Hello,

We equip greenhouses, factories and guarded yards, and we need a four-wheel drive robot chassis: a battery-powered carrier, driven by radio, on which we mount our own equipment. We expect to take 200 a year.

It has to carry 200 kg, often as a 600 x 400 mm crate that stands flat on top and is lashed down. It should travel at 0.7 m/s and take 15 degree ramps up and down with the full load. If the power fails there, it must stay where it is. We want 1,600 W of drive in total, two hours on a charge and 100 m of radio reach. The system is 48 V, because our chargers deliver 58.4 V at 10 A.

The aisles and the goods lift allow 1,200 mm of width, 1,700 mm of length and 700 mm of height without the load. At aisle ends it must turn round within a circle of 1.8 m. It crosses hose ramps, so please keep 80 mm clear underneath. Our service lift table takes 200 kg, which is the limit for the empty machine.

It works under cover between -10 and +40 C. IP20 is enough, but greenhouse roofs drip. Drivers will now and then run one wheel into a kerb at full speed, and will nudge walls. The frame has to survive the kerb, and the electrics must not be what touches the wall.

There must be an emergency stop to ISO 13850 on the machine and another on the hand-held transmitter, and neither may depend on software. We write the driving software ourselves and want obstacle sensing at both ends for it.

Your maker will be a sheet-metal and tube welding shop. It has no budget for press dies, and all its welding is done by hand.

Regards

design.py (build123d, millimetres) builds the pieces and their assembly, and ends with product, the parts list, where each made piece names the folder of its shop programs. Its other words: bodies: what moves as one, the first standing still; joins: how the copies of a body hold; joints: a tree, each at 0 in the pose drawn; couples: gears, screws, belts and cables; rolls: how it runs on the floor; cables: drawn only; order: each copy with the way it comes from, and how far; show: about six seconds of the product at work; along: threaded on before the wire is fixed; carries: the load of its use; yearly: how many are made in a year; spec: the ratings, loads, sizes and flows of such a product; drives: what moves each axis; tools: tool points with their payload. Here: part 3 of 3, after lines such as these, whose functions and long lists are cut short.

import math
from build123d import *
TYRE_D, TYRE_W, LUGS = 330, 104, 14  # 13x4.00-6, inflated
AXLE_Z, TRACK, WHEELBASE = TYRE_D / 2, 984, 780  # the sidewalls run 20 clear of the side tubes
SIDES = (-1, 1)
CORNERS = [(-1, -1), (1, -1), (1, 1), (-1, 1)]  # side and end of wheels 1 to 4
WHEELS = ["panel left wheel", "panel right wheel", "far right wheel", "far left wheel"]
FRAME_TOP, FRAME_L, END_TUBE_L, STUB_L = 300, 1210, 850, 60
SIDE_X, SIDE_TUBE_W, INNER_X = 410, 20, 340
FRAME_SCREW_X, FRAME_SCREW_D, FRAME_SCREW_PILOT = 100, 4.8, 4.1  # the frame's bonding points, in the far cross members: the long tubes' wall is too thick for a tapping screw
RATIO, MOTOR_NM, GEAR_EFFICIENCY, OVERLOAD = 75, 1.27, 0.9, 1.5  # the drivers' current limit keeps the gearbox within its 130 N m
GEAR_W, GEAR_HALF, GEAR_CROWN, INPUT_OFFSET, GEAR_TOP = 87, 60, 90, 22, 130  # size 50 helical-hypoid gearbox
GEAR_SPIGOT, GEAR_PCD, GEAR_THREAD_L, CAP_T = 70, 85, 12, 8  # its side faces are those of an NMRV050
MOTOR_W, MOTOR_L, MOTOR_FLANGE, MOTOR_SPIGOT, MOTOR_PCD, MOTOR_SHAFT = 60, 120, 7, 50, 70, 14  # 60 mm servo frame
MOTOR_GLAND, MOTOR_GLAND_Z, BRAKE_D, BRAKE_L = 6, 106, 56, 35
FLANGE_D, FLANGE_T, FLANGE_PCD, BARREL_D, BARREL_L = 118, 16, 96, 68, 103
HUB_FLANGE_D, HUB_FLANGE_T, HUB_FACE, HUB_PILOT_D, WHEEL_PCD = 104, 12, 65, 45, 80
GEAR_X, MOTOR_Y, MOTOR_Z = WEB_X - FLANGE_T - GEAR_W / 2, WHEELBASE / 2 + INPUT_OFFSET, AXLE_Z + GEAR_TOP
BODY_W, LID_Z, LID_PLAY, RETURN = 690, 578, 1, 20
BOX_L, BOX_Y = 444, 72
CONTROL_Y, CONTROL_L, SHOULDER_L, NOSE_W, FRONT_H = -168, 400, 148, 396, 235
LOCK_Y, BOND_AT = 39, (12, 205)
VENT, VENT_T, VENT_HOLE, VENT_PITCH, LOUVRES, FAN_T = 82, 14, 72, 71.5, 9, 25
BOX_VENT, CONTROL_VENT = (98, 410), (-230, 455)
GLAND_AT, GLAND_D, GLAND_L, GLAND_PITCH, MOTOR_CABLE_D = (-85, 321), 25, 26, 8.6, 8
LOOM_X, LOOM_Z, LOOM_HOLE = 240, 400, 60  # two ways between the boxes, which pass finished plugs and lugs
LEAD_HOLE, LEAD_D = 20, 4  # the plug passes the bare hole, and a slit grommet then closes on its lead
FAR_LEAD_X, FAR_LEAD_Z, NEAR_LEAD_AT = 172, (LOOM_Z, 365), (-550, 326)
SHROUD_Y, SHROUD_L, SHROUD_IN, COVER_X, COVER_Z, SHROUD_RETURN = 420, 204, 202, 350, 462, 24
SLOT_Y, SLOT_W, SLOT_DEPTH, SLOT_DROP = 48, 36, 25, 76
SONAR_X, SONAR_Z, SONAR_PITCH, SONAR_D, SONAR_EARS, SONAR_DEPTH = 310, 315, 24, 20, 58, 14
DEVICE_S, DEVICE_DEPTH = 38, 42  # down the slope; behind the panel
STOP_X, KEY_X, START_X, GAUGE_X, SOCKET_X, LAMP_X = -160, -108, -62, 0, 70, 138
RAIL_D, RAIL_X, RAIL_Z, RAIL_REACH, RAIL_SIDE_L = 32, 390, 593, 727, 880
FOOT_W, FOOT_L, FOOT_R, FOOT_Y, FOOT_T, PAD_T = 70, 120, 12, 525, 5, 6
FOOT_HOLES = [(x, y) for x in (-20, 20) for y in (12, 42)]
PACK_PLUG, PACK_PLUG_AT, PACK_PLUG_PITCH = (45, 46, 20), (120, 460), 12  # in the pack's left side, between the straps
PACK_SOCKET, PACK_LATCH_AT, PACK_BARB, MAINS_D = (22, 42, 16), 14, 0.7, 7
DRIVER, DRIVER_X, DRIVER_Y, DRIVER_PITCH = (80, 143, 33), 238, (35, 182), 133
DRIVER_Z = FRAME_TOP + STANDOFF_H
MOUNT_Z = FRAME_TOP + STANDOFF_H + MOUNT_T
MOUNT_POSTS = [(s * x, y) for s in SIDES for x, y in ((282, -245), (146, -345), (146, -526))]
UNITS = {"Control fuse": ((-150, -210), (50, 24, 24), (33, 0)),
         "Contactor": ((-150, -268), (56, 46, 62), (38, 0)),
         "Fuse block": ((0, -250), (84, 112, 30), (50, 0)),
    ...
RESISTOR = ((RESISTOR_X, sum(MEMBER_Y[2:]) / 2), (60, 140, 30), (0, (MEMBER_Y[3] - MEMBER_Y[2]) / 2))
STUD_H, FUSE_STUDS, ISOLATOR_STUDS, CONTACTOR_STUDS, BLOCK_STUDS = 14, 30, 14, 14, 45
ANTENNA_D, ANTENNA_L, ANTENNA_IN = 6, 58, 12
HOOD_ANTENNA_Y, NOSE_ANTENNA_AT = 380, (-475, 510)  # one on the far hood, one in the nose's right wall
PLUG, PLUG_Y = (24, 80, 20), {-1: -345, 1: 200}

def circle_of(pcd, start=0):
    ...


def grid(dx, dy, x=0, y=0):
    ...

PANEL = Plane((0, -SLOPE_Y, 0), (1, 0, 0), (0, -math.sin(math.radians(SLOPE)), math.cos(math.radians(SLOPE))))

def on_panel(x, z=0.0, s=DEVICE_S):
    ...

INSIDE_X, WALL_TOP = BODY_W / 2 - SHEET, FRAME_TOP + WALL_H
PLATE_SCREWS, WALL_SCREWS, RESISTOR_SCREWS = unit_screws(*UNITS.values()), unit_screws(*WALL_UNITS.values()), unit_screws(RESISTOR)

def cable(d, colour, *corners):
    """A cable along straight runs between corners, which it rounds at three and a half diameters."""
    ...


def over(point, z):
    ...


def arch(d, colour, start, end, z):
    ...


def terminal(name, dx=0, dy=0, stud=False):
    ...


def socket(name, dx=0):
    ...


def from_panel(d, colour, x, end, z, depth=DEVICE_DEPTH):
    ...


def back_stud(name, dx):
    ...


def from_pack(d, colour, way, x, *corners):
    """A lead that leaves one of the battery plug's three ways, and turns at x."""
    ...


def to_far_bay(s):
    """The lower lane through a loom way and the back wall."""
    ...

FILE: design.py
def side_harness(s):
    """All that runs along one side: two drivers' feeds and bus, two motor cables and two sonar leads."""
    side, top, out = "left" if s < 0 else "right", DRIVER_Z + DRIVER[2], []
    for y, row, lift in zip(DRIVER_Y, (28, 18), (-6, 6)):
        for colour, dy, lane in (("black", row, -3), ("red", row - 20, 3)):
            start, x, z = terminal("Fuse block", s * 30, dy), s * (LOOM_X + lane), LOOM_Z + lift
            out.append(cable(3.5, colour, start, over(start, z), (x, start[1], z), (x, y - 40, z), (x, y - 40, top)))
    bus, far, near, bus_x = socket(f"{side} drivers"), socket(f"far {side} sonar"), socket(f"near {side} sonar"), s * (DRIVER_X - 28)
    out.append(cable(4, "grey", bus, over(bus, LOOM_Z), (s * 120, -290, LOOM_Z), (s * (LOOM_X - 7), -290, LOOM_Z), (s * (LOOM_X - 7), -70, LOOM_Z),
                     (bus_x, DRIVER_Y[0] - 40, LOOM_Z), (bus_x, DRIVER_Y[0] - 40, top)))
    out.append(arch(4, "grey", (bus_x, DRIVER_Y[0] + 40, top), (bus_x, DRIVER_Y[1] - 40, top), top + 25))
    back = FRAME_L / 2 - SONAR_DEPTH
    out.append(cable(4, "black", far, over(far, LOOM_Z), (s * 130, -298, LOOM_Z), (s * LOOM_X, -298, LOOM_Z), (s * LOOM_X, 30, LOOM_Z), (s * FAR_LEAD_X, 130, LOOM_Z),
                     (s * FAR_LEAD_X, 555, LOOM_Z), (s * SONAR_X, 555, LOOM_Z), (s * SONAR_X, 555, SONAR_Z), (s * SONAR_X, back, SONAR_Z)))
    out.append(cable(4, "black", near, over(near, 360), (s * 110, *NEAR_LEAD_AT), (s * 230, *NEAR_LEAD_AT), (s * SONAR_X, NEAR_LEAD_AT[0], SONAR_Z), (s * SONAR_X, -back, SONAR_Z)))
    for e, y, x in zip(SIDES, DRIVER_Y, (s * 260, s * 272)):
        lane, z, plug_z, half = GLAND_AT[0] + e * GLAND_PITCH / 2, GLAND_AT[1], FRAME_TOP + PLUG[2] / 2, e * PLUG[1] / 2
        out.append(cable(MOTOR_CABLE_D, "black", (x, y + 40, top), (x, y + 40, 385), (x, lane, 385), (x, lane, z), (s * SIDE_X, lane, z),
                         (s * SIDE_X, lane + e * 100, FRAME_TOP + 6), (s * SIDE_X, PLUG_Y[e] - half - e * 40, plug_z), (s * SIDE_X, PLUG_Y[e] - half, plug_z)))
        rise, inlet = (s * (COVER_X + 18), e * (SHROUD_Y + SLOT_Y + 9)), (s * GEAR_X, e * (MOTOR_Y + MOTOR_W / 2 + MOTOR_GLAND), MOTOR_Z + MOTOR_GLAND_Z)
        out.append(cable(MOTOR_CABLE_D, "black", (s * SIDE_X, PLUG_Y[e] + half, plug_z), (s * SIDE_X, PLUG_Y[e] + half + e * 16, plug_z),
                         over(rise, 332), over(rise, inlet[2]), (inlet[0], rise[1], inlet[2]), inlet))
    return out


# Rails
#   48 V traction: LiFePO4 battery (60 A, 120 A for 10 s, with a 125 A fuse inside) > touch-safe plug > 63 A fuse, 150 mm on > lockable isolator, worked from outside
#     > 100 A contactor > fuse block (5 x 20 A, slow) > drivers, chopper; 44 A rated, 66 A peak; 10 mm2 mains, 2.5 mm2 branches; the return runs over the block's negative bus.
#     The chopper on the fuse block holds this rail under 60 V when the battery is full or cut off: 7 ohm take 510 W, and the loaded 15 degree descent gives 450.
#     After 30 s of that the controller, which reads the rail from the drivers, stops the vehicle on its brakes.
#   48 V keyed: contactor's live stud > 5 A control fuse > key switch > converter and gauge, and over the stop button's third contact
#     > precharge resistor and diode > fuse block; 1 A. Neither pole touches the frame: the green leads only bond the walls to the electrical plate.
#   12 V: converter (10 A) > controller J4 > receiver, sonars, lamp, fans, contactor coil and the drivers' enable; 1.5 A, fused at 2 A. The board makes its own 5 V, 0.1 A.
#   24 V brakes: each from its own driver's brake output, 0.3 A, which is live only while that driver is fed and enabled.
#   Charge: socket > panel plug > battery plug > the battery's own fused charge port; 58.4 V, 10 A.
# Loads and inputs
#   Motors 1 to 4: each on its own driver (15 A, 30 A peak, limited to 16.5), by a 3 x 2 + 8 x 0.25 mm2 cable for phases, Hall sensors, thermistor and brake,
#     through a gland and an inline plug.
#   Drivers: RS-485 and the enable pair, five cores. Sonars: on the same bus. Receiver: SBUS on three cores, its two safety contacts on a lead of their own, two antennas by coax.
#   Stop, first channel: stop button > charge socket's interlock > receiver's relay > contactor coil, which the controller closes only after the start button.
#   Stop, second channel: second contacts of button and receiver > drivers' enable, whose return the first channel cuts too. So either channel,
#     without software, takes the torque off and lets the springs apply all four brakes; so does a loss of supply.
#     The controller reads both channels and the contactor's mirror contact, and doesn't start again if they disagree.
#   Lamp and fans: switched outputs of the controller, two cores each.
# The harness is made on the bench: each lead ends in a plug or a lug. The lid's 48 V leads share the panel plug, and the others plug into the controller.
# The panel's leads are 400 longer, in a loop that lets the lid be laid aside, all studs wear boots, and all runs inside the boxes are tied every 150
MAINS_Z, LOW_LANE, CHARGE_X = LOOM_Z + 16, (LOOM_X - 14, LOOM_Z - 15), -LOOM_X - 17  # lanes through the loom ways
fuse_in, fuse_out = (back_stud("Main fuse", s * FUSE_STUDS) for s in (1, -1))
isolator_in, isolator_out = (back_stud("Isolator", s * ISOLATOR_STUDS) for s in SIDES)
live_stud, minus_stud = terminal("Contactor", -CONTACTOR_STUDS, stud=True), terminal("Fuse block", 0, BLOCK_STUDS, True)
charge_pin, chopper_out, coax = terminal("Panel plug", 32, 7), terminal("Brake chopper", -14, 20), terminal("Receiver", 18, 26)
bond_y, bond_z, bond_x = CONTROL_Y - BOND_AT[0], FRAME_TOP + BOND_AT[1], BODY_W / 2 - 12
CABLES = [
    from_pack(MAINS_D, "red", 1, fuse_in[0], (fuse_in[0], 215, fuse_in[2]), fuse_in),
    cable(MAINS_D, "red", fuse_out, (fuse_out[0], 210, fuse_out[2]), (isolator_in[0], 210, isolator_in[2]), isolator_in),
    cable(MAINS_D, "red", isolator_out, (isolator_out[0], 0, isolator_out[2]), (-LOOM_X - 8, -90, MAINS_Z), (-LOOM_X - 8, live_stud[1], MAINS_Z), over(live_stud, MAINS_Z), live_stud),
    arch(MAINS_D, "red", terminal("Contactor", CONTACTOR_STUDS, stud=True), terminal("Fuse block", 0, -BLOCK_STUDS, True), 425),
    from_pack(MAINS_D, "black", -1, 8 - LOOM_X, (8 - LOOM_X, 0, PACK_PLUG_AT[1]), (8 - LOOM_X, -90, MAINS_Z), (8 - LOOM_X, minus_stud[1], MAINS_Z), over(minus_stud, MAINS_Z), minus_stud),
    from_pack(6, "black", 0, CHARGE_X, (CHARGE_X, 60, PACK_PLUG_AT[1]), (CHARGE_X, -60, LOOM_Z), (CHARGE_X, -200, LOOM_Z), (CHARGE_X, -270, 440), (-100, -310, 440), over(charge_pin, 420), charge_pin),
    from_panel(6, "black", SOCKET_X, terminal("Panel plug", 32, -7), 440, DEVICE_DEPTH - 14),
    from_panel(3, "grey", SOCKET_X - 6, socket("charge interlock"), 465, DEVICE_DEPTH - 14),
    arch(2.5, "red", live_stud, terminal("Control fuse", -15), LOOM_Z),
    arch(2.5, "red", terminal("Control fuse", 15, -6), terminal("Panel plug", -8, 7), 450),
    from_panel(2.5, "red", KEY_X, terminal("Panel plug", -8, -7), 420),
    from_panel(2.5, "orange", KEY_X + 5, terminal("Panel plug", 4, -7), 430),
    arch(2.5, "orange", terminal("Panel plug", 4, 7), terminal("Converter", -25, -25), 432),
    cable(2.5, "orange", *(on_panel(x, -DEVICE_DEPTH - out).position for x, out in ((KEY_X - 5, 0), (KEY_X - 5, 20), (STOP_X + 5, 20), (STOP_X + 5, 0)))),
    from_panel(2.5, "orange", STOP_X - 5, terminal("Panel plug", -28, -7), 410),
    arch(2.5, "orange", terminal("Panel plug", -28, 7), terminal("Precharge resistor", -10), 395),

    arch(2.5, "orange", terminal("Precharge resistor", 10), terminal("Fuse block", -25, -45), 365),
    arch(2.5, "black", terminal("Fuse block", 30, 40), terminal("Converter", -25, 25), 365),
    from_panel(4, "grey", GAUGE_X, terminal("Panel plug", 16, -7), 460, 22),
    arch(4, "grey", terminal("Panel plug", 16, 7), terminal("Converter", -25, -12), 424),
    arch(LEAD_D, "red", terminal("Fuse block", 34, -20), terminal("Brake chopper", 0, -20), 382),
    cable(LEAD_D, "black", chopper_out, over(chopper_out, LOW_LANE[1]), *to_far_bay(1), (20, HOOD_ANTENNA_Y, FAR_LEAD_Z[1]), (20, HOOD_ANTENNA_Y, FRAME_TOP + RESISTOR[1][2])),
    arch(2.5, "red", terminal("Converter", 20, -28), socket("supply", -2), 372),
    arch(2.5, "black", terminal("Converter", 28, -28), socket("supply", 2), 366),
    arch(4, "grey", socket("contactor"), terminal("Contactor", 10, -17), 392),
    arch(4, "grey", socket("receiver"), terminal("Receiver", 12, -20), 365),
    arch(4, "grey", socket("radio stop"), terminal("Receiver", 12, -6), 378),
    cable(LEAD_D, "black", coax, over(coax, LOW_LANE[1]), (-120, -307, LOW_LANE[1]), (-LOW_LANE[0], -307, LOW_LANE[1]), *to_far_bay(-1),
          (0, HOOD_ANTENNA_Y, FAR_LEAD_Z[1]), (0, HOOD_ANTENNA_Y, COVER_Z - ANTENNA_IN)),
    cable(LEAD_D, "black", terminal("Receiver", -12, 26), over(terminal("Receiver", -12, 26), 490), (150, *NOSE_ANTENNA_AT), (NOSE_W / 2 - ANTENNA_IN, *NOSE_ANTENNA_AT)),
    from_panel(4, "grey", STOP_X, socket("stop"), 440),
    from_panel(4, "grey", START_X, socket("start"), 455),
    from_panel(4, "grey", LAMP_X, socket("lamp"), 450),
    cable(3, "grey", socket("box fan"), over(socket("box fan"), LOOM_Z), (130, -306, LOOM_Z), (LOOM_X + 7, -306, LOOM_Z), (LOOM_X + 7, 60, LOOM_Z), (275, *BOX_VENT), (INSIDE_X - FAN_T, *BOX_VENT)),
    cable(3, "grey", socket("control fan"), over(socket("control fan"), 440), (150, -290, 440), (275, *CONTROL_VENT), (INSIDE_X - FAN_T, *CONTROL_VENT)),
    *[cable(3, "green", (s * bond_x, bond_y, bond_z), (x, bond_y, bond_z), (x, y, 400), (x, y, MOUNT_Z + 4)) for s, (x, y) in zip(SIDES, MOUNT_POSTS[::3])],
    *side_harness(-1), *side_harness(1)]


# ================================================================ the product
def some(name, *numbers):
    return [f"{name}-{n}" for n in numbers]


def run(name, last, first=1):
    return some(name, *range(first, last + 1))


def share(name, each, k):
    """The kth set of so many copies."""
    return run(name, each * k, each * (k - 1) + 1)


def put(copies, way, travel=60):
    return {"put": [copies] if isinstance(copies, str) else copies, "from": list(way), "travel": travel}


def made(name, material, finish):
    return {name: {"folder": name.lower().replace(" ", "_"), "material": material, "finish": finish}}


def unit(what, finish, material, grams=None, **more):
    return {"bought": what, "finish": finish, "material": material, **({"grams": grams} if grams else {}), **more}


def thread(d, pitch, start, end, male=False):
    return {"male": male, "d": d, "pitch": pitch, "from": list(start), "to": list(end)}


def tapped(d, pitch, points, top, bottom):
    return [thread(d, pitch, (*p, top), (*p, bottom)) for p in points]


def barrel(d, pitch=1, length=14):
    return [thread(d, pitch, (0, 0, 0), (0, 0, -length), True)]


UP, DOWN, LEFT, RIGHT, NEAR, FAR = (0, 0, 1), (0, 0, -1), (-1, 0, 0), (1, 0, 0), (0, -1, 0), (0, 1, 0)
OUT_OF_PANEL, INTO_PANEL = tuple(PANEL.z_dir), tuple(-PANEL.z_dir)
BLACK, TEXTURED, WHITE, STEEL, SHEET_STEEL = "#17181b paint", "#34363b paint", "#f1f2f0 paint", "mild steel S235", "steel DC01"
GEARBOX = "helical-hypoid gearbox size 50, 75:1, 130 N m at 3000 rpm input, 25 mm hollow shaft"
MOTOR = "brushless motor 48 V 400 W 3000 rpm, 60 mm frame, with Hall sensors, thermistor and spring-applied brake 1.3 N m 24 V"
WHEEL = "wheel 13x4.00-6, pneumatic chevron tyre 330 x 104 (110 wide at most) on steel rim"
PACK = "LiFePO4 battery 48 V 50 Ah with 60 A protection board, thermistors, 125 A fuse and touch-safe socket"
ISOLATOR = "isolator switch 60 V DC 200 A"
BEARING, SONAR, REMOTE_UNIT = "ball bearing 6006-2RS C3 30x55x13", "twin ultrasonic sensor 12 V RS-485 IP67", "radio transmitter with its own cells and neck strap"
STOP, KEY_SWITCH, GAUGE, LAMP, LOCK = "emergency stop button 22 mm, three NC contacts 60 V DC 2 A", "key switch 22 mm 60 V DC 5 A", "battery gauge 48 V, snap-in", "LED signal lamp 12 V 2 W", "cam lock 19 mm"

PIECES = {}
for name in ("End tube", "End stub", "Side tube", "Battery bearer", "Foot pad", "Deck bearer", "Lashing eye", "Connector guard"):
    PIECES |= made(name, STEEL, BLACK)
for name in ("Long tube", "Cross member", "Far cross member", "Drive plate", "Drive gusset"):  # what takes a kerb's knock
    PIECES |= made(name, "structural steel S355", BLACK)
for name in ("Motor shroud", "Motor cover", "Motor cover mirrored", "End beam", "Far hood", "Battery box", "Box front", "Box back", "Battery tray",
             "Battery strap", "Control tray", "Control wall left", "Control wall right"):
    PIECES |= made(name, SHEET_STEEL, BLACK)
for name in ("Deck lid", "Lid stiffener", "Panel lid", "Panel stiffener", "Lid corner"):
    PIECES |= made(name, SHEET_STEEL, TEXTURED)
for name in ("Rail bow", "Rail side", "Rail post", "Rail foot"):
    PIECES |= made(name, STEEL, WHITE)
PIECES |= (made("Bearing housing", "aluminium 6061-T6", BLACK) | made("Wheel shaft", "steel C45", "blackened steel") | made("Hub", "steel C45", "zinc steel")
           | made("Electrical plate", "aluminium 5052-H32", "aluminium") | made("Controller board", "FR4", "green plastic") | made("Loom sleeve", "PVC", "black plastic")
           | made("Rating plate", "aluminium 5052-H32", "aluminium") | made("Legend strip", "PET", "white plastic") | made("Lamp legend", "PET", "white plastic"))
PIECES["Foot pad"]["threads"] = tapped(5, 0.8, FOOT_HOLES, PAD_T, 0)
PIECES["Bearing housing"]["threads"] = tapped(10, 1.5, circle_of(FLANGE_PCD), 0, -FLANGE_T)
PIECES["Hub"]["threads"] = tapped(10, 1.5, circle_of(WHEEL_PCD, 45), HUB_FACE, HUB_FACE - HUB_FLANGE_T)
PIECES |= {name: {"bought": size} for size, names in {
    "ISO7380 M3x6": ["Board screw"], "ISO7380 M3x10": ["Socket screw"], "ISO7380 M4x8": ["Vent screw", "Cover screw"], "ISO7380 M5x8": ["Tab screw", "Hood screw", "Cam screw"],
    "ISO7380 M5x10": ["Foot screw"], "ISO7380 M5x12": ["Deck screw"], "ISO7380 M6x12": ["Bonding screw"], "ISO7380 M8x16": ["Strap screw", "Floor screw", "Guard screw", "Cap screw"],
    "ISO4762 M4x8": ["Driver screw", "Plate screw", "Unit screw", "Wall screw"], "ISO4762 M4x12": ["Resistor screw"], "ISO4762 M4x35": ["Fan screw"], "ISO4762 M5x16": ["Motor screw"],
    "ISO4762 M8x16": ["Gearbox screw"], "ISO4762 M10x25": ["Housing screw"],
    "ISO10511 M3": ["Socket nut", "Sonar nut"], "ISO7040 M6": ["Bonding nut"], "ISO7040 M16": ["Axle nut"],
    "CLINCH M4": ["Shroud nut", "Wall nut", "Unit nut"], "CLINCH M5": ["Lid nut", "Hood nut"], "STUD M3x10": ["Sonar stud"],
    "STANDOFF M4x8": ["Plate standoff", "Driver standoff"], "STANDOFF M3x10": ["Board standoff"]}.items() for name in names}
for name in ("Foot screw", "Cover screw"):
    PIECES[name]["finish"] = "zinc steel"
PIECES["Sonar stud"]["finish"] = "blackened steel"
PIECES |= {
    "Rivet nut": unit("rivet nut M8, knurled, flush head", "zinc steel", "steel", threads=tapped(8, 1.25, [(0, 0)], 0, 15)),
    "Resistor nut": unit("rivet nut M4, knurled, flush head", "zinc steel", "steel", threads=tapped(4, 0.7, [(0, 0)], 0, 10)),
    "Frame screw": unit("hexagon flange tapping screw ISO 10509 ST4.8x13", "zinc steel", "steel", threads=barrel(FRAME_SCREW_D, -1.6, 13)),
    "Bearing inner ring": unit(BEARING, "steel", "steel", 45), "Bearing outer ring": unit(BEARING, "steel", "steel", 75),
    "Circlip": unit("circlip DIN 472 55x2", "blackened steel", "spring steel", flexible=True),
    "Lip seal": unit("rotary shaft seal 40x55x7 NBR", "black rubber", "rubber NBR", 12),
    "Wheel bolt": unit("serrated flange bolt DIN 6921 M10x16", "zinc steel", "steel", threads=barrel(10, 1.5, 16)),
    "Lock washer": unit("wedge-locking washer pair M10, 10.7x16.6x2.5", "zinc steel", "steel"),
    "Lid rivet nut": unit("rivet nut M5, flat head", "zinc steel", "steel", threads=tapped(5, 0.8, [(0, 0)], LID_PLAY, -11)),
    "Battery pad": unit("self-adhesive soft EPDM sponge strip 40 x 10", "black foam", "foam"),
    "Axle washer": unit("heavy washer DIN 7349 M16 17x40x6", "zinc steel", "steel"),
    "Gearbox cap": unit("protective cap for the free side of a size 50 hollow shaft", "black plastic", "PA6"),
    "Key": unit("parallel key DIN 6885 A 8x7x56", "steel", "steel"),
    "Gearbox": unit(GEARBOX, "black paint", "aluminium", 3100, threads=tapped(5, 0.8, [(x, y + INPUT_OFFSET) for x, y in circle_of(MOTOR_PCD, 45)], GEAR_TOP, GEAR_TOP - 14)
                    + [thread(8, 1.25, (s * GEAR_W / 2, *p), (s * (GEAR_W / 2 - GEAR_THREAD_L), *p)) for s in SIDES for p in circle_of(GEAR_PCD, 45)]),
    "Gearbox output": unit(GEARBOX, "steel", "steel", 1400), "Gearbox input": unit(GEARBOX, "steel", "steel", 300),
    "Motor": unit(MOTOR, "black paint", "aluminium", 950), "Motor rotor": unit(MOTOR, "steel", "steel", 400), "Motor brake": unit(MOTOR, "black paint", "steel", 400),
    "Tyre": unit(WHEEL, "#2b2c2c rubber", "rubber NR", 1900), "Rim": unit(WHEEL, "#0c0c10 paint", "steel", 1150),
    "Battery": unit(PACK, "steel", "steel", 22000), "Battery plug": unit("latching touch-safe power plug, 2 x 120 A and a charge contact", "#2a56a8 plastic", "PC", 70),
    "Motor driver": unit("brushless motor driver 48 V 15 A, 30 A peak, RS-485, with enable input and 24 V brake output", "#20304a paint", "aluminium", 380),
    "Main fuse": unit("main fuse 80 V 63 A in covered holder", "black plastic", "PA6", 110),
    "Control fuse": unit("fuse 80 V 5 A in covered holder", "black plastic", "PA6", 30),
    "Isolator": unit(ISOLATOR, "black plastic", "PA6", 170), "Isolator knob": unit(ISOLATOR, "#d8302a plastic", "PA6", 10),
    "Brake chopper": unit("brake chopper for a 48 V bus, clamps at 60 V, 15 A", "aluminium", "aluminium", 110),
    "Brake resistor": unit("aluminium-clad resistor 7 ohm 250 W IP65", "aluminium", "aluminium", 480),
    "Panel plug": unit("latching connector 8 x 15 A 80 V, touch-safe, mated pair on a screw mount", "black plastic", "PA6", 40),
    "Contactor": unit("DC contactor 48 V 100 A with mirror contact, coil 12 V 7 W", "black plastic", "PA6", 380),
    "Fuse block": unit("fuse block 80 V 100 A with negative bus and five 20 A fuses", "black plastic", "PA6", 260),
    "Precharge resistor": unit("aluminium-clad resistor 100 ohm 25 W with a blocking diode in its lead", "brass", "aluminium", 15),
    "Converter": unit("DC-DC converter 36-72 V to 12 V 10 A", "aluminium", "aluminium", 280),
    "Receiver": unit("radio receiver 12 V 915 MHz, two antenna ports, with SBUS output and two safety relays", "grey plastic", "ABS", 70),
    "Antenna": unit("stub antenna 915 MHz with bulkhead mount", "black plastic", "ABS", 15, threads=barrel(ANTENNA_D, 0.75, ANTENNA_IN)),
    "Antenna nut": unit("bulkhead nut M6x0.75", "brass", "brass", threads=tapped(ANTENNA_D, 0.75, [(0, 0)], 0, 2.5)),
    "Vent": unit("louvred vent 80 mm with threaded inserts", "#dcdcd6 plastic", "ABS", 35, threads=tapped(4, 0.7, grid(VENT_PITCH, VENT_PITCH), 0, VENT_T - 4.5)),
    "Fan": unit("fan 80 mm 12 V 2 W", "black plastic", "PBT-GF30", 75),
    "Cable gland": unit("cable gland M25 with two-hole seal", "black plastic", "PA6", threads=barrel(GLAND_D, 1.5, 10)),
    "Gland nut": unit("gland lock nut M25x1.5", "black plastic", "PA6", threads=tapped(GLAND_D, 1.5, [(0, 0)], 0, 5)),
    "Blanking plug": unit("blind grommet 22 mm", "black rubber", "rubber EPDM"),
    "Loom grommet": unit("grommet for 50 mm conduit in a 60 mm hole", "black rubber", "rubber EPDM"), "Lead grommet": unit("slit grommet 20 x 4", "black rubber", "rubber EPDM"),
    # 80 N squeeze the panel lid's tape to its gap, and the lid weighs 45
    **{f"{name} gasket": unit("self-adhesive semi-closed EPDM foam tape 14 x 3, 4 kPa at 35%", "black foam", "foam") for name in ("Long", "Side", "Nose", "Shoulder", "Step")},
    "Stop button": unit(STOP, "black plastic", "PA6", 40, threads=barrel(22)), "Stop knob": unit(STOP, "#e5402f plastic", "ABS", 10),
    "Key switch": unit(KEY_SWITCH, "#e0343c plastic", "PA6", 35, threads=barrel(22)), "Key barrel": unit(KEY_SWITCH, "chrome", "zinc", 15),
    "Start button": unit("push button 19 mm NO 3 A", "steel", "stainless steel 304", 25, threads=barrel(19)),
    "Gauge": unit(GAUGE, "black plastic", "PA6", 20), "Gauge display": unit(GAUGE, "#7a1a16 plastic", "PC", 2),
    "Charge socket": unit("charging socket 60 V 15 A with cap and an NC interlock contact that the plug opens", "black plastic", "PA6", 25),
    "Lamp": unit(LAMP, "black plastic", "PC", 50, threads=barrel(22)), "Lamp dome": unit(LAMP, "#b9ffd6 plastic", "PC", 20),
    "Panel nut": unit("panel nut M22x1", "steel", "brass", threads=tapped(22, 1, [(0, 0)], 0, 4)),
    "Barrel nut": unit("panel nut M19x1", "steel", "brass", threads=tapped(19, 1, [(0, 0)], 0, 3)),
    "Cam lock": unit(LOCK, "black paint", "zinc", 40, threads=barrel(19, 1, 20) + tapped(5, 0.8, [(0, 0)], -21.8, -10)), "Lock cam": unit("cranked cam with ramped sides for a 19 mm cam lock", "zinc steel", "steel"),
    "Sonar": unit(SONAR, "#b8bcbc plastic", "ABS", 20), "Sonar transducer": unit(SONAR, "black paint", "aluminium", 4),
    "Motor plug": unit("sealed inline connector, 3 x 25 A and 8 signal contacts, mated pair on a push-in mount", "#a9aaa6 plastic", "PA6", 40),
    "Transmitter": unit(REMOTE_UNIT, "#1d1f20 plastic", "ABS", 520), "Transmitter face": unit(REMOTE_UNIT, "#8f9391 paint", "aluminium", 60),
    "Transmitter stop": unit(REMOTE_UNIT, "#e02c3a plastic", "ABS", 10), "Transmitter button": unit(REMOTE_UNIT, "#2f9c7c plastic", "ABS", 2),
    "Neck strap": unit(REMOTE_UNIT, "#ff9412 plastic", "fabric")}

COVERS = ["Motor cover-1", "Motor cover mirrored-1", "Motor cover-2", "Motor cover mirrored-2"]
MEMBERS = run("Cross member", 2) + run("Far cross member", 2) + run("Battery bearer", 2)
RIVET_HOSTS = (["End tube-1"] * 3 + ["End tube-2"] * 3 + run("Battery bearer", 2) * 2 + run("Cross member", 2) * 2 + run("Battery bearer", 2) * 2)
CONTROL_WALLS = ["Control wall left-1", "Control wall right-1"]


def joined(how, copies, hosts):
    return [[c, h, how] for c, h in zip(copies, [hosts] * len(copies) if isinstance(hosts, str) else hosts)]


# MIG fillets on the frame and rail, TIG corner seams on the boxes, spot welds on tray and stiffeners.
# The seams between the panel lid's slope and skirts are TIG welded and dressed before coating
# Screws in tapped holes, rivet nuts and clinch nuts go in with medium threadlocker
JOINS = [*[[t, e, "weld"] for t in run("Long tube", 2) + run("Side tube", 2) for e in run("End tube", 2)], *[[m, t, "weld"] for m in MEMBERS for t in run("Long tube", 2)],
         *joined("weld", run("Lashing eye", 4), ["Long tube-1"] * 2 + ["Long tube-2"] * 2), *joined("weld", run("Connector guard", 2), run("Side tube", 2)),
         *joined("crimp", run("Rivet nut", 18), RIVET_HOSTS), *joined("weld", ["Box front-1", "Box back-1", "Battery tray-1"], "Battery box-1"),
         *joined("weld", run("Deck bearer", 2) * 2, ["Box front-1", "Box back-1", "Battery box-1", "Battery box-1"]),
         *joined("weld", CONTROL_WALLS, "Control tray-1"), *joined("weld", run("Lid stiffener", 3), "Deck lid-1"),
         *[[rib, tube, "rests"] for rib in run("Lid stiffener", 3) for tube in run("Deck bearer", 2)],
         *[[b, r, "weld"] for b in run("Rail bow", 2) for r in run("Rail side", 2)],
         *joined("crimp", run("Lid rivet nut", 4), "Battery box-1"), *joined("press", run("Driver standoff", 8), "Battery box-1"), *joined("press", run("Lid nut", 2) + run("Plate standoff", 6), "Control tray-1"),
         *joined("press", run("Board standoff", 6) + run("Unit nut", len(PLATE_SCREWS)), "Electrical plate-1"), *joined("press", run("Sonar stud", 4), "End beam-1"),
         *joined("press", run("Sonar stud", 8, 5) + run("Hood nut", 2), "Far hood-1"), *joined("glue", run("Battery pad", 2), "Battery tray-1"),
         *joined("glue", run("Long gasket", 3) + run("Side gasket", 2) + run("Nose gasket", 2), ["Box front-1", "Box back-1", "Control tray-1", "Battery box-1", "Battery box-1", *CONTROL_WALLS]),
         *joined("glue", run("Shoulder gasket", 2) + run("Step gasket", 2), CONTROL_WALLS * 2), *joined("weld", run("Panel stiffener", 2) + run("Lid corner", 2), "Panel lid-1"),
         *joined("press", run("Loom sleeve", 2) * 2, run("Loom grommet", 4)), *joined("press", run("Wall nut", 4), "Box back-1"), *joined("crimp", run("Resistor nut", 2), run("Far cross member", 2)),
         *joined("snap", run("Blanking plug", 4), "Battery box-1"), *joined("snap", run("Loom grommet", 4), ["Box front-1"] * 2 + ["Control tray-1"] * 2),
         *joined("snap", run("Lead grommet", 6), ["Box back-1"] * 4 + CONTROL_WALLS),
         ["Rating plate-1", "Control tray-1", "glue"], ["Legend strip-1", "Panel lid-1", "glue"], ["Lamp legend-1", "Panel lid-1", "glue"],
         ["Gauge-1", "Panel lid-1", "snap"], ["Battery plug-1", "Battery-1", "snap"], ["Transmitter-1", "Motor cover-1", "rests"]]
BODIES, JOINTS, COUPLES, DRIVES, DRIVE_STEPS, WHEEL_STEPS = {"chassis": []}, [], [], [], [], []
WHEEL_NM = round(MOTOR_NM * RATIO * GEAR_EFFICIENCY)
for k, ((s, e), wheel) in enumerate(zip(CORNERS, WHEELS), 1):
    side, end, out, inward, rotor_name = 1 + (s > 0), 1 + (e > 0), (s, 0, 0), (-s, 0, 0), wheel.replace("wheel", "motor")
    inner_rings, outer_rings, keys = share("Bearing inner ring", 2, k), share("Bearing outer ring", 2, k), share("Key", 2, k)
    inner_tube, outer_tube, gussets = f"Long tube-{side}", f"Side tube-{side}", share("Drive gusset", 2, k)
    members = some("Cross member", 2, 1) if e < 0 else run("Far cross member", 2)
    JOINS += [*joined("weld", [inner_tube, *gussets], f"Drive plate-{k}"), *joined("weld", gussets, members), *joined("weld", [inner_tube, *members], f"Motor shroud-{k}"),
              [f"Foot pad-{k}", outer_tube, "weld"], [f"Foot pad-{k}", f"End tube-{end}", "weld"], [f"End stub-{k}", f"End tube-{end}", "weld"],
              [f"Rail post-{k}", f"Rail bow-{end}", "weld"], [f"Rail post-{k}", f"Rail foot-{k}", "weld"],
              *joined("press", share("Shroud nut", 4, k), f"Motor shroud-{k}"), *joined("press", inner_rings + keys, f"Wheel shaft-{k}"),
              [f"Lip seal-{k}", f"Bearing housing-{k}", "press"], [f"Circlip-{k}", f"Bearing housing-{k}", "snap"],
              [f"Motor plug-{k}", outer_tube, "snap"]]
    BODIES[wheel] = [f"{n}-{k}" for n in ("Tyre", "Rim", "Hub", "Wheel shaft", "Gearbox output", "Axle washer", "Axle nut")] + inner_rings + keys + share("Wheel bolt", 4, k)
    BODIES[rotor_name] = [f"Motor rotor-{k}", f"Gearbox input-{k}"]
    JOINTS += [{"name": wheel, "type": "hinge", "on": "chassis", "moves": wheel, "at": [s * TRACK / 2, e * WHEELBASE / 2, AXLE_Z], "axis": [1, 0, 0]},
               {"name": rotor_name, "type": "hinge", "on": "chassis", "moves": rotor_name, "at": [s * GEAR_X, e * MOTOR_Y, MOTOR_Z], "axis": [0, 0, 1]}]
    COUPLES.append({"follows": rotor_name, "drive": wheel, "ratio": -e * RATIO, "between": [f"Gearbox input-{k}", f"Gearbox output-{k}"], "unit": True})
    # 240 degrees a second is 0.7 m/s, with the motor at its rated 3000 rpm; the gearbox then loses 40 W at most.
    # Fully loaded, a wheel needs 50 N m on the 15 degree climb and up to 90 N m, for seconds, to turn on the spot on dry concrete; from rest it has 120.
    # Its brake holds 1.3 x 75 = 97 N m, and that slope pulls with 39
    DRIVES.append({"joint": wheel, "by": [f"Motor-{k}", f"Motor rotor-{k}"], "rated": WHEEL_NM, "peak": round(OVERLOAD * WHEEL_NM), "speed": 240, "brake": True})
    DRIVE_STEPS += [
        {"group": f"drive {k}", "steps": [
            {"put": [f"Wheel shaft-{k}"]}, put([inner_rings[0], outer_rings[0]], inward, 130), put([inner_rings[1], outer_rings[1]], out, 130),
            put(keys, UP), put(f"Bearing housing-{k}", inward, 220), put(f"Circlip-{k}", out, 110), put(f"Lip seal-{k}", out, 110),
            put([f"Gearbox-{k}", f"Gearbox output-{k}", f"Gearbox input-{k}"], inward, 110), put(share("Gearbox screw", 4, k), out, 220),
            put(f"Gearbox cap-{k}", inward), put(share("Cap screw", 4, k), inward)]},
        {"put": [f"@drive {k}"], "path": [[-s * 330, 0, 0], [0, 0, -200]]}, put(share("Lock washer", 4, k), out, 200), put(share("Housing screw", 4, k), out, 200),
        put([f"Motor-{k}", f"Motor rotor-{k}", f"Motor brake-{k}"], UP, 260), put(share("Motor screw", 4, k), UP, 240)]
    WHEEL_STEPS += [put(f"Hub-{k}", out, 120), put(f"Axle washer-{k}", out), put(f"Axle nut-{k}", out), put([f"Rim-{k}", f"Tyre-{k}"], out, 140), put(share("Wheel bolt", 4, k), out, 70)]


def both_sides(left, right, way=1, travel=40):
    """The same step on the left and on the right, from outside (way 1) or inside (-1)."""
    return [put(left, (-way, 0, 0), travel), put(right, (way, 0, 0), travel)]


def by_side(name, each):
    """Copies at the four corners, sorted into left and right."""
    return share(name, each, 1) + share(name, each, 4), share(name, each, 2) + share(name, each, 3)


ORDER = [
    {"put": ["Long tube-1"]}, put(MEMBERS, RIGHT), put("Long tube-2", RIGHT), put("End tube-1", NEAR), put("End tube-2", FAR),
    *both_sides(run("Lashing eye", 2), run("Lashing eye", 4, 3)), put(run("Side tube", 2) + run("End stub", 4), UP), *both_sides(*run("Connector guard", 2)),
    put(run("Drive gusset", 8), DOWN), put(run("Drive plate", 4), DOWN), put(run("Foot pad", 4), UP),
    *[step for k, (s, _) in enumerate(CORNERS, 1) for step in (
        {"group": f"shroud {k}", "steps": [{"put": [f"Motor shroud-{k}"]}, put(share("Shroud nut", 4, k), (-s, 0, 0), 20)]}, put(f"@shroud {k}", UP))],
    put(run("Rivet nut", 3), NEAR), put(run("Rivet nut", 6, 4), FAR), put(run("Rivet nut", 18, 7) + run("Resistor nut", 2), UP),
    put(run("Frame screw", 2), NEAR, 15), put("Brake resistor-1", UP), put(run("Resistor screw", 2), UP),
    *DRIVE_STEPS, *WHEEL_STEPS,
    {"group": "control box", "steps": [
        {"put": ["Control tray-1"]}, put(run("Plate standoff", 6), DOWN), put(run("Lid nut", 2), FAR, 30), *both_sides(*CONTROL_WALLS),
        *both_sides(["Vent-3", "Bonding screw-1", "Lead grommet-5"], ["Vent-4", "Bonding screw-2", "Lead grommet-6"]),
        put(some("Loom grommet", 3, 4), FAR), put("Rating plate-1", NEAR),
        {"group": "electrics", "steps": [
            {"put": ["Electrical plate-1"]}, put(run("Board standoff", 6) + run("Unit nut", len(PLATE_SCREWS)), DOWN), put([f"{name}-1" for name in UNITS] + ["Controller board-1"], UP, 90),
            put(run("Unit screw", len(PLATE_SCREWS)) + run("Board screw", 6), UP, 90)]},
        put("@electrics", UP, 300), put(run("Plate screw", 6), UP, 300),
        *[{"put": copies, "path": [[-s * 45, 0, 0], [0, -20, 0], [0, 0, 220]]}
          for s, copies in ((-1, ["Bonding nut-1", *run("Vent screw", 8, 5)]), (1, ["Bonding nut-2", "Fan-2"]), (1, run("Fan screw", 8, 5)))],
        put(["Long gasket-3", *run("Nose gasket", 2), *run("Shoulder gasket", 2), *run("Step gasket", 2)], UP)]},
    put("@control box", UP, 400), put(run("Floor screw", 8, 5), UP, 300),
    {"group": "battery box", "steps": [
        {"put": ["Battery box-1"]}, put(run("Driver standoff", 8), DOWN), put("Battery tray-1", FAR, 440), put("Deck bearer-1", NEAR), put("Deck bearer-2", FAR),
        put("Box front-1", NEAR), put("Box back-1", FAR), put(run("Wall nut", 4), FAR), *both_sides(some("Lid rivet nut", 1, 2), some("Lid rivet nut", 3, 4)),
        *both_sides(["Cable gland-1", "Vent-1", *some("Blanking plug", 1, 2)], ["Cable gland-2", "Vent-2", *some("Blanking plug", 3, 4)]),
        *both_sides(["Gland nut-1", *run("Vent screw", 4)], ["Gland nut-2", "Fan-1"], -1), put(run("Fan screw", 4), LEFT),
        put(some("Loom grommet", 1, 2), NEAR), put(run("Lead grommet", 4), FAR),
        put(run("Battery pad", 2) + run("Motor driver", 4), UP, 300), put(run("Driver screw", 8), UP, 300),
        put("Main fuse-1", NEAR), put(["Isolator-1", "Isolator knob-1"], NEAR), put(run("Wall screw", 4), NEAR), put(some("Long gasket", 1, 2) + run("Side gasket", 2), UP)]},
    {"put": ["@battery box"], "path": [[0, 10, 0], [0, 0, 300]]}, put(run("Floor screw", 4), UP, 300), {"put": run("Loom sleeve", 2), "path": [[0, 80, 0], [0, 0, 220]]},
    put(COVERS, UP, 200), *both_sides(*by_side("Cover screw", 4), 1, 15), put("Antenna-2", RIGHT), put("Antenna nut-2", LEFT),
    *[step for end, guard, way, back in ((1, "End beam-1", NEAR, FAR), (2, "Far hood-1", FAR, NEAR)) for step in (
        {"group": f"guard {end}", "steps": [
            {"put": [guard]}, put(share("Sonar stud", 4, end), way), *([put(run("Hood nut", 2), FAR), put("Antenna-1", UP), put("Antenna nut-1", DOWN)] if end == 2 else []),
            *[put([f"Sonar-{n}", *share("Sonar transducer", 2, n)], back) for n in (2 * end - 1, 2 * end)], put(share("Sonar nut", 4, end), back)]},
        put(f"@guard {end}", way, 340), put(share("Guard screw", 3, end), way))],
    put(run("Hood screw", 2), NEAR), put("Battery-1", UP, 300), put(run("Battery strap", 2), UP, 300), put(run("Strap screw", 4), UP, 300),
    put(run("Motor plug", 4), UP), put("Battery plug-1", LEFT, 40),
    {"group": "panel", "steps": [
        {"put": ["Panel lid-1"]}, put(run("Panel stiffener", 2) + run("Lid corner", 2), DOWN), put(["Legend strip-1", "Lamp legend-1", "Start button-1", "Charge socket-1"], OUT_OF_PANEL),
        *[put(pair, OUT_OF_PANEL) for pair in (["Stop button-1", "Stop knob-1"], ["Key switch-1", "Key barrel-1"], ["Gauge-1", "Gauge display-1"], ["Lamp-1", "Lamp dome-1"])],
        put(run("Socket screw", 2), OUT_OF_PANEL), put([*run("Panel nut", 3), "Barrel nut-1", *run("Socket nut", 2)], INTO_PANEL),
        put("Cam lock-1", UP), put("Barrel nut-2", DOWN), put("Lock cam-1", DOWN), put("Cam screw-1", DOWN)]},
    {"put": ["@panel"], "path": [[0, -5.5, 0], [0, 0, 160]]}, put(run("Tab screw", 2), NEAR),
    {"group": "deck", "steps": [{"put": ["Deck lid-1"]}, put(run("Lid stiffener", 3), DOWN)]}, put("@deck", UP), *both_sides(some("Deck screw", 1, 2), some("Deck screw", 3, 4)),
    {"group": "rail", "steps": [{"put": ["Rail bow-1"]}, put(run("Rail side", 2), FAR), put("Rail bow-2", FAR), put(run("Rail post", 4), DOWN), put(run("Rail foot", 4), DOWN)]},
    put("@rail", UP, 340), *[{"put": screws, "path": [[0, 0, 45], [s * 200, 0, 0]]} for s, screws in zip(SIDES, by_side("Foot screw", 4))],
    put(["Transmitter-1", "Transmitter face-1", "Transmitter stop-1", "Transmitter button-1", "Neck strap-1"], UP, 320)]

PAYLOAD_KG = 200
product = {
    "name": "Four-wheel drive robot chassis",
    "yearly": 200,
    "pieces": PIECES, "bodies": BODIES, "joins": JOINS, "joints": JOINTS, "couples": COUPLES, "drives": DRIVES, "cables": CABLES, "order": ORDER,
    "rolls": {"along": [0, -1, 0], "wheels": [[wheel, f"Tyre-{k}"] for k, wheel in enumerate(WHEELS, 1)]},
    "tools": [{"on": "Deck lid-1", "at": [0, BOX_Y, LID_Z], "payload_kg": PAYLOAD_KG}],
    "carries": [{"on": ["Deck lid-1"], "newtons": round(PAYLOAD_KG * 9.81)}],
    "show": [{"light": True, "seconds": 0.5}, {"move": {"roll": 1200}, "seconds": 2.8}, {"move": {"roll": 0}, "seconds": 2.8}],
    "spec": {"grams": 175000,
             "size": [TRACK + TYRE_W, 2 * RAIL_REACH + RAIL_D, None], "volts": 48, "watts": 1600, "run_hours": 2,
             "ip": 20}}
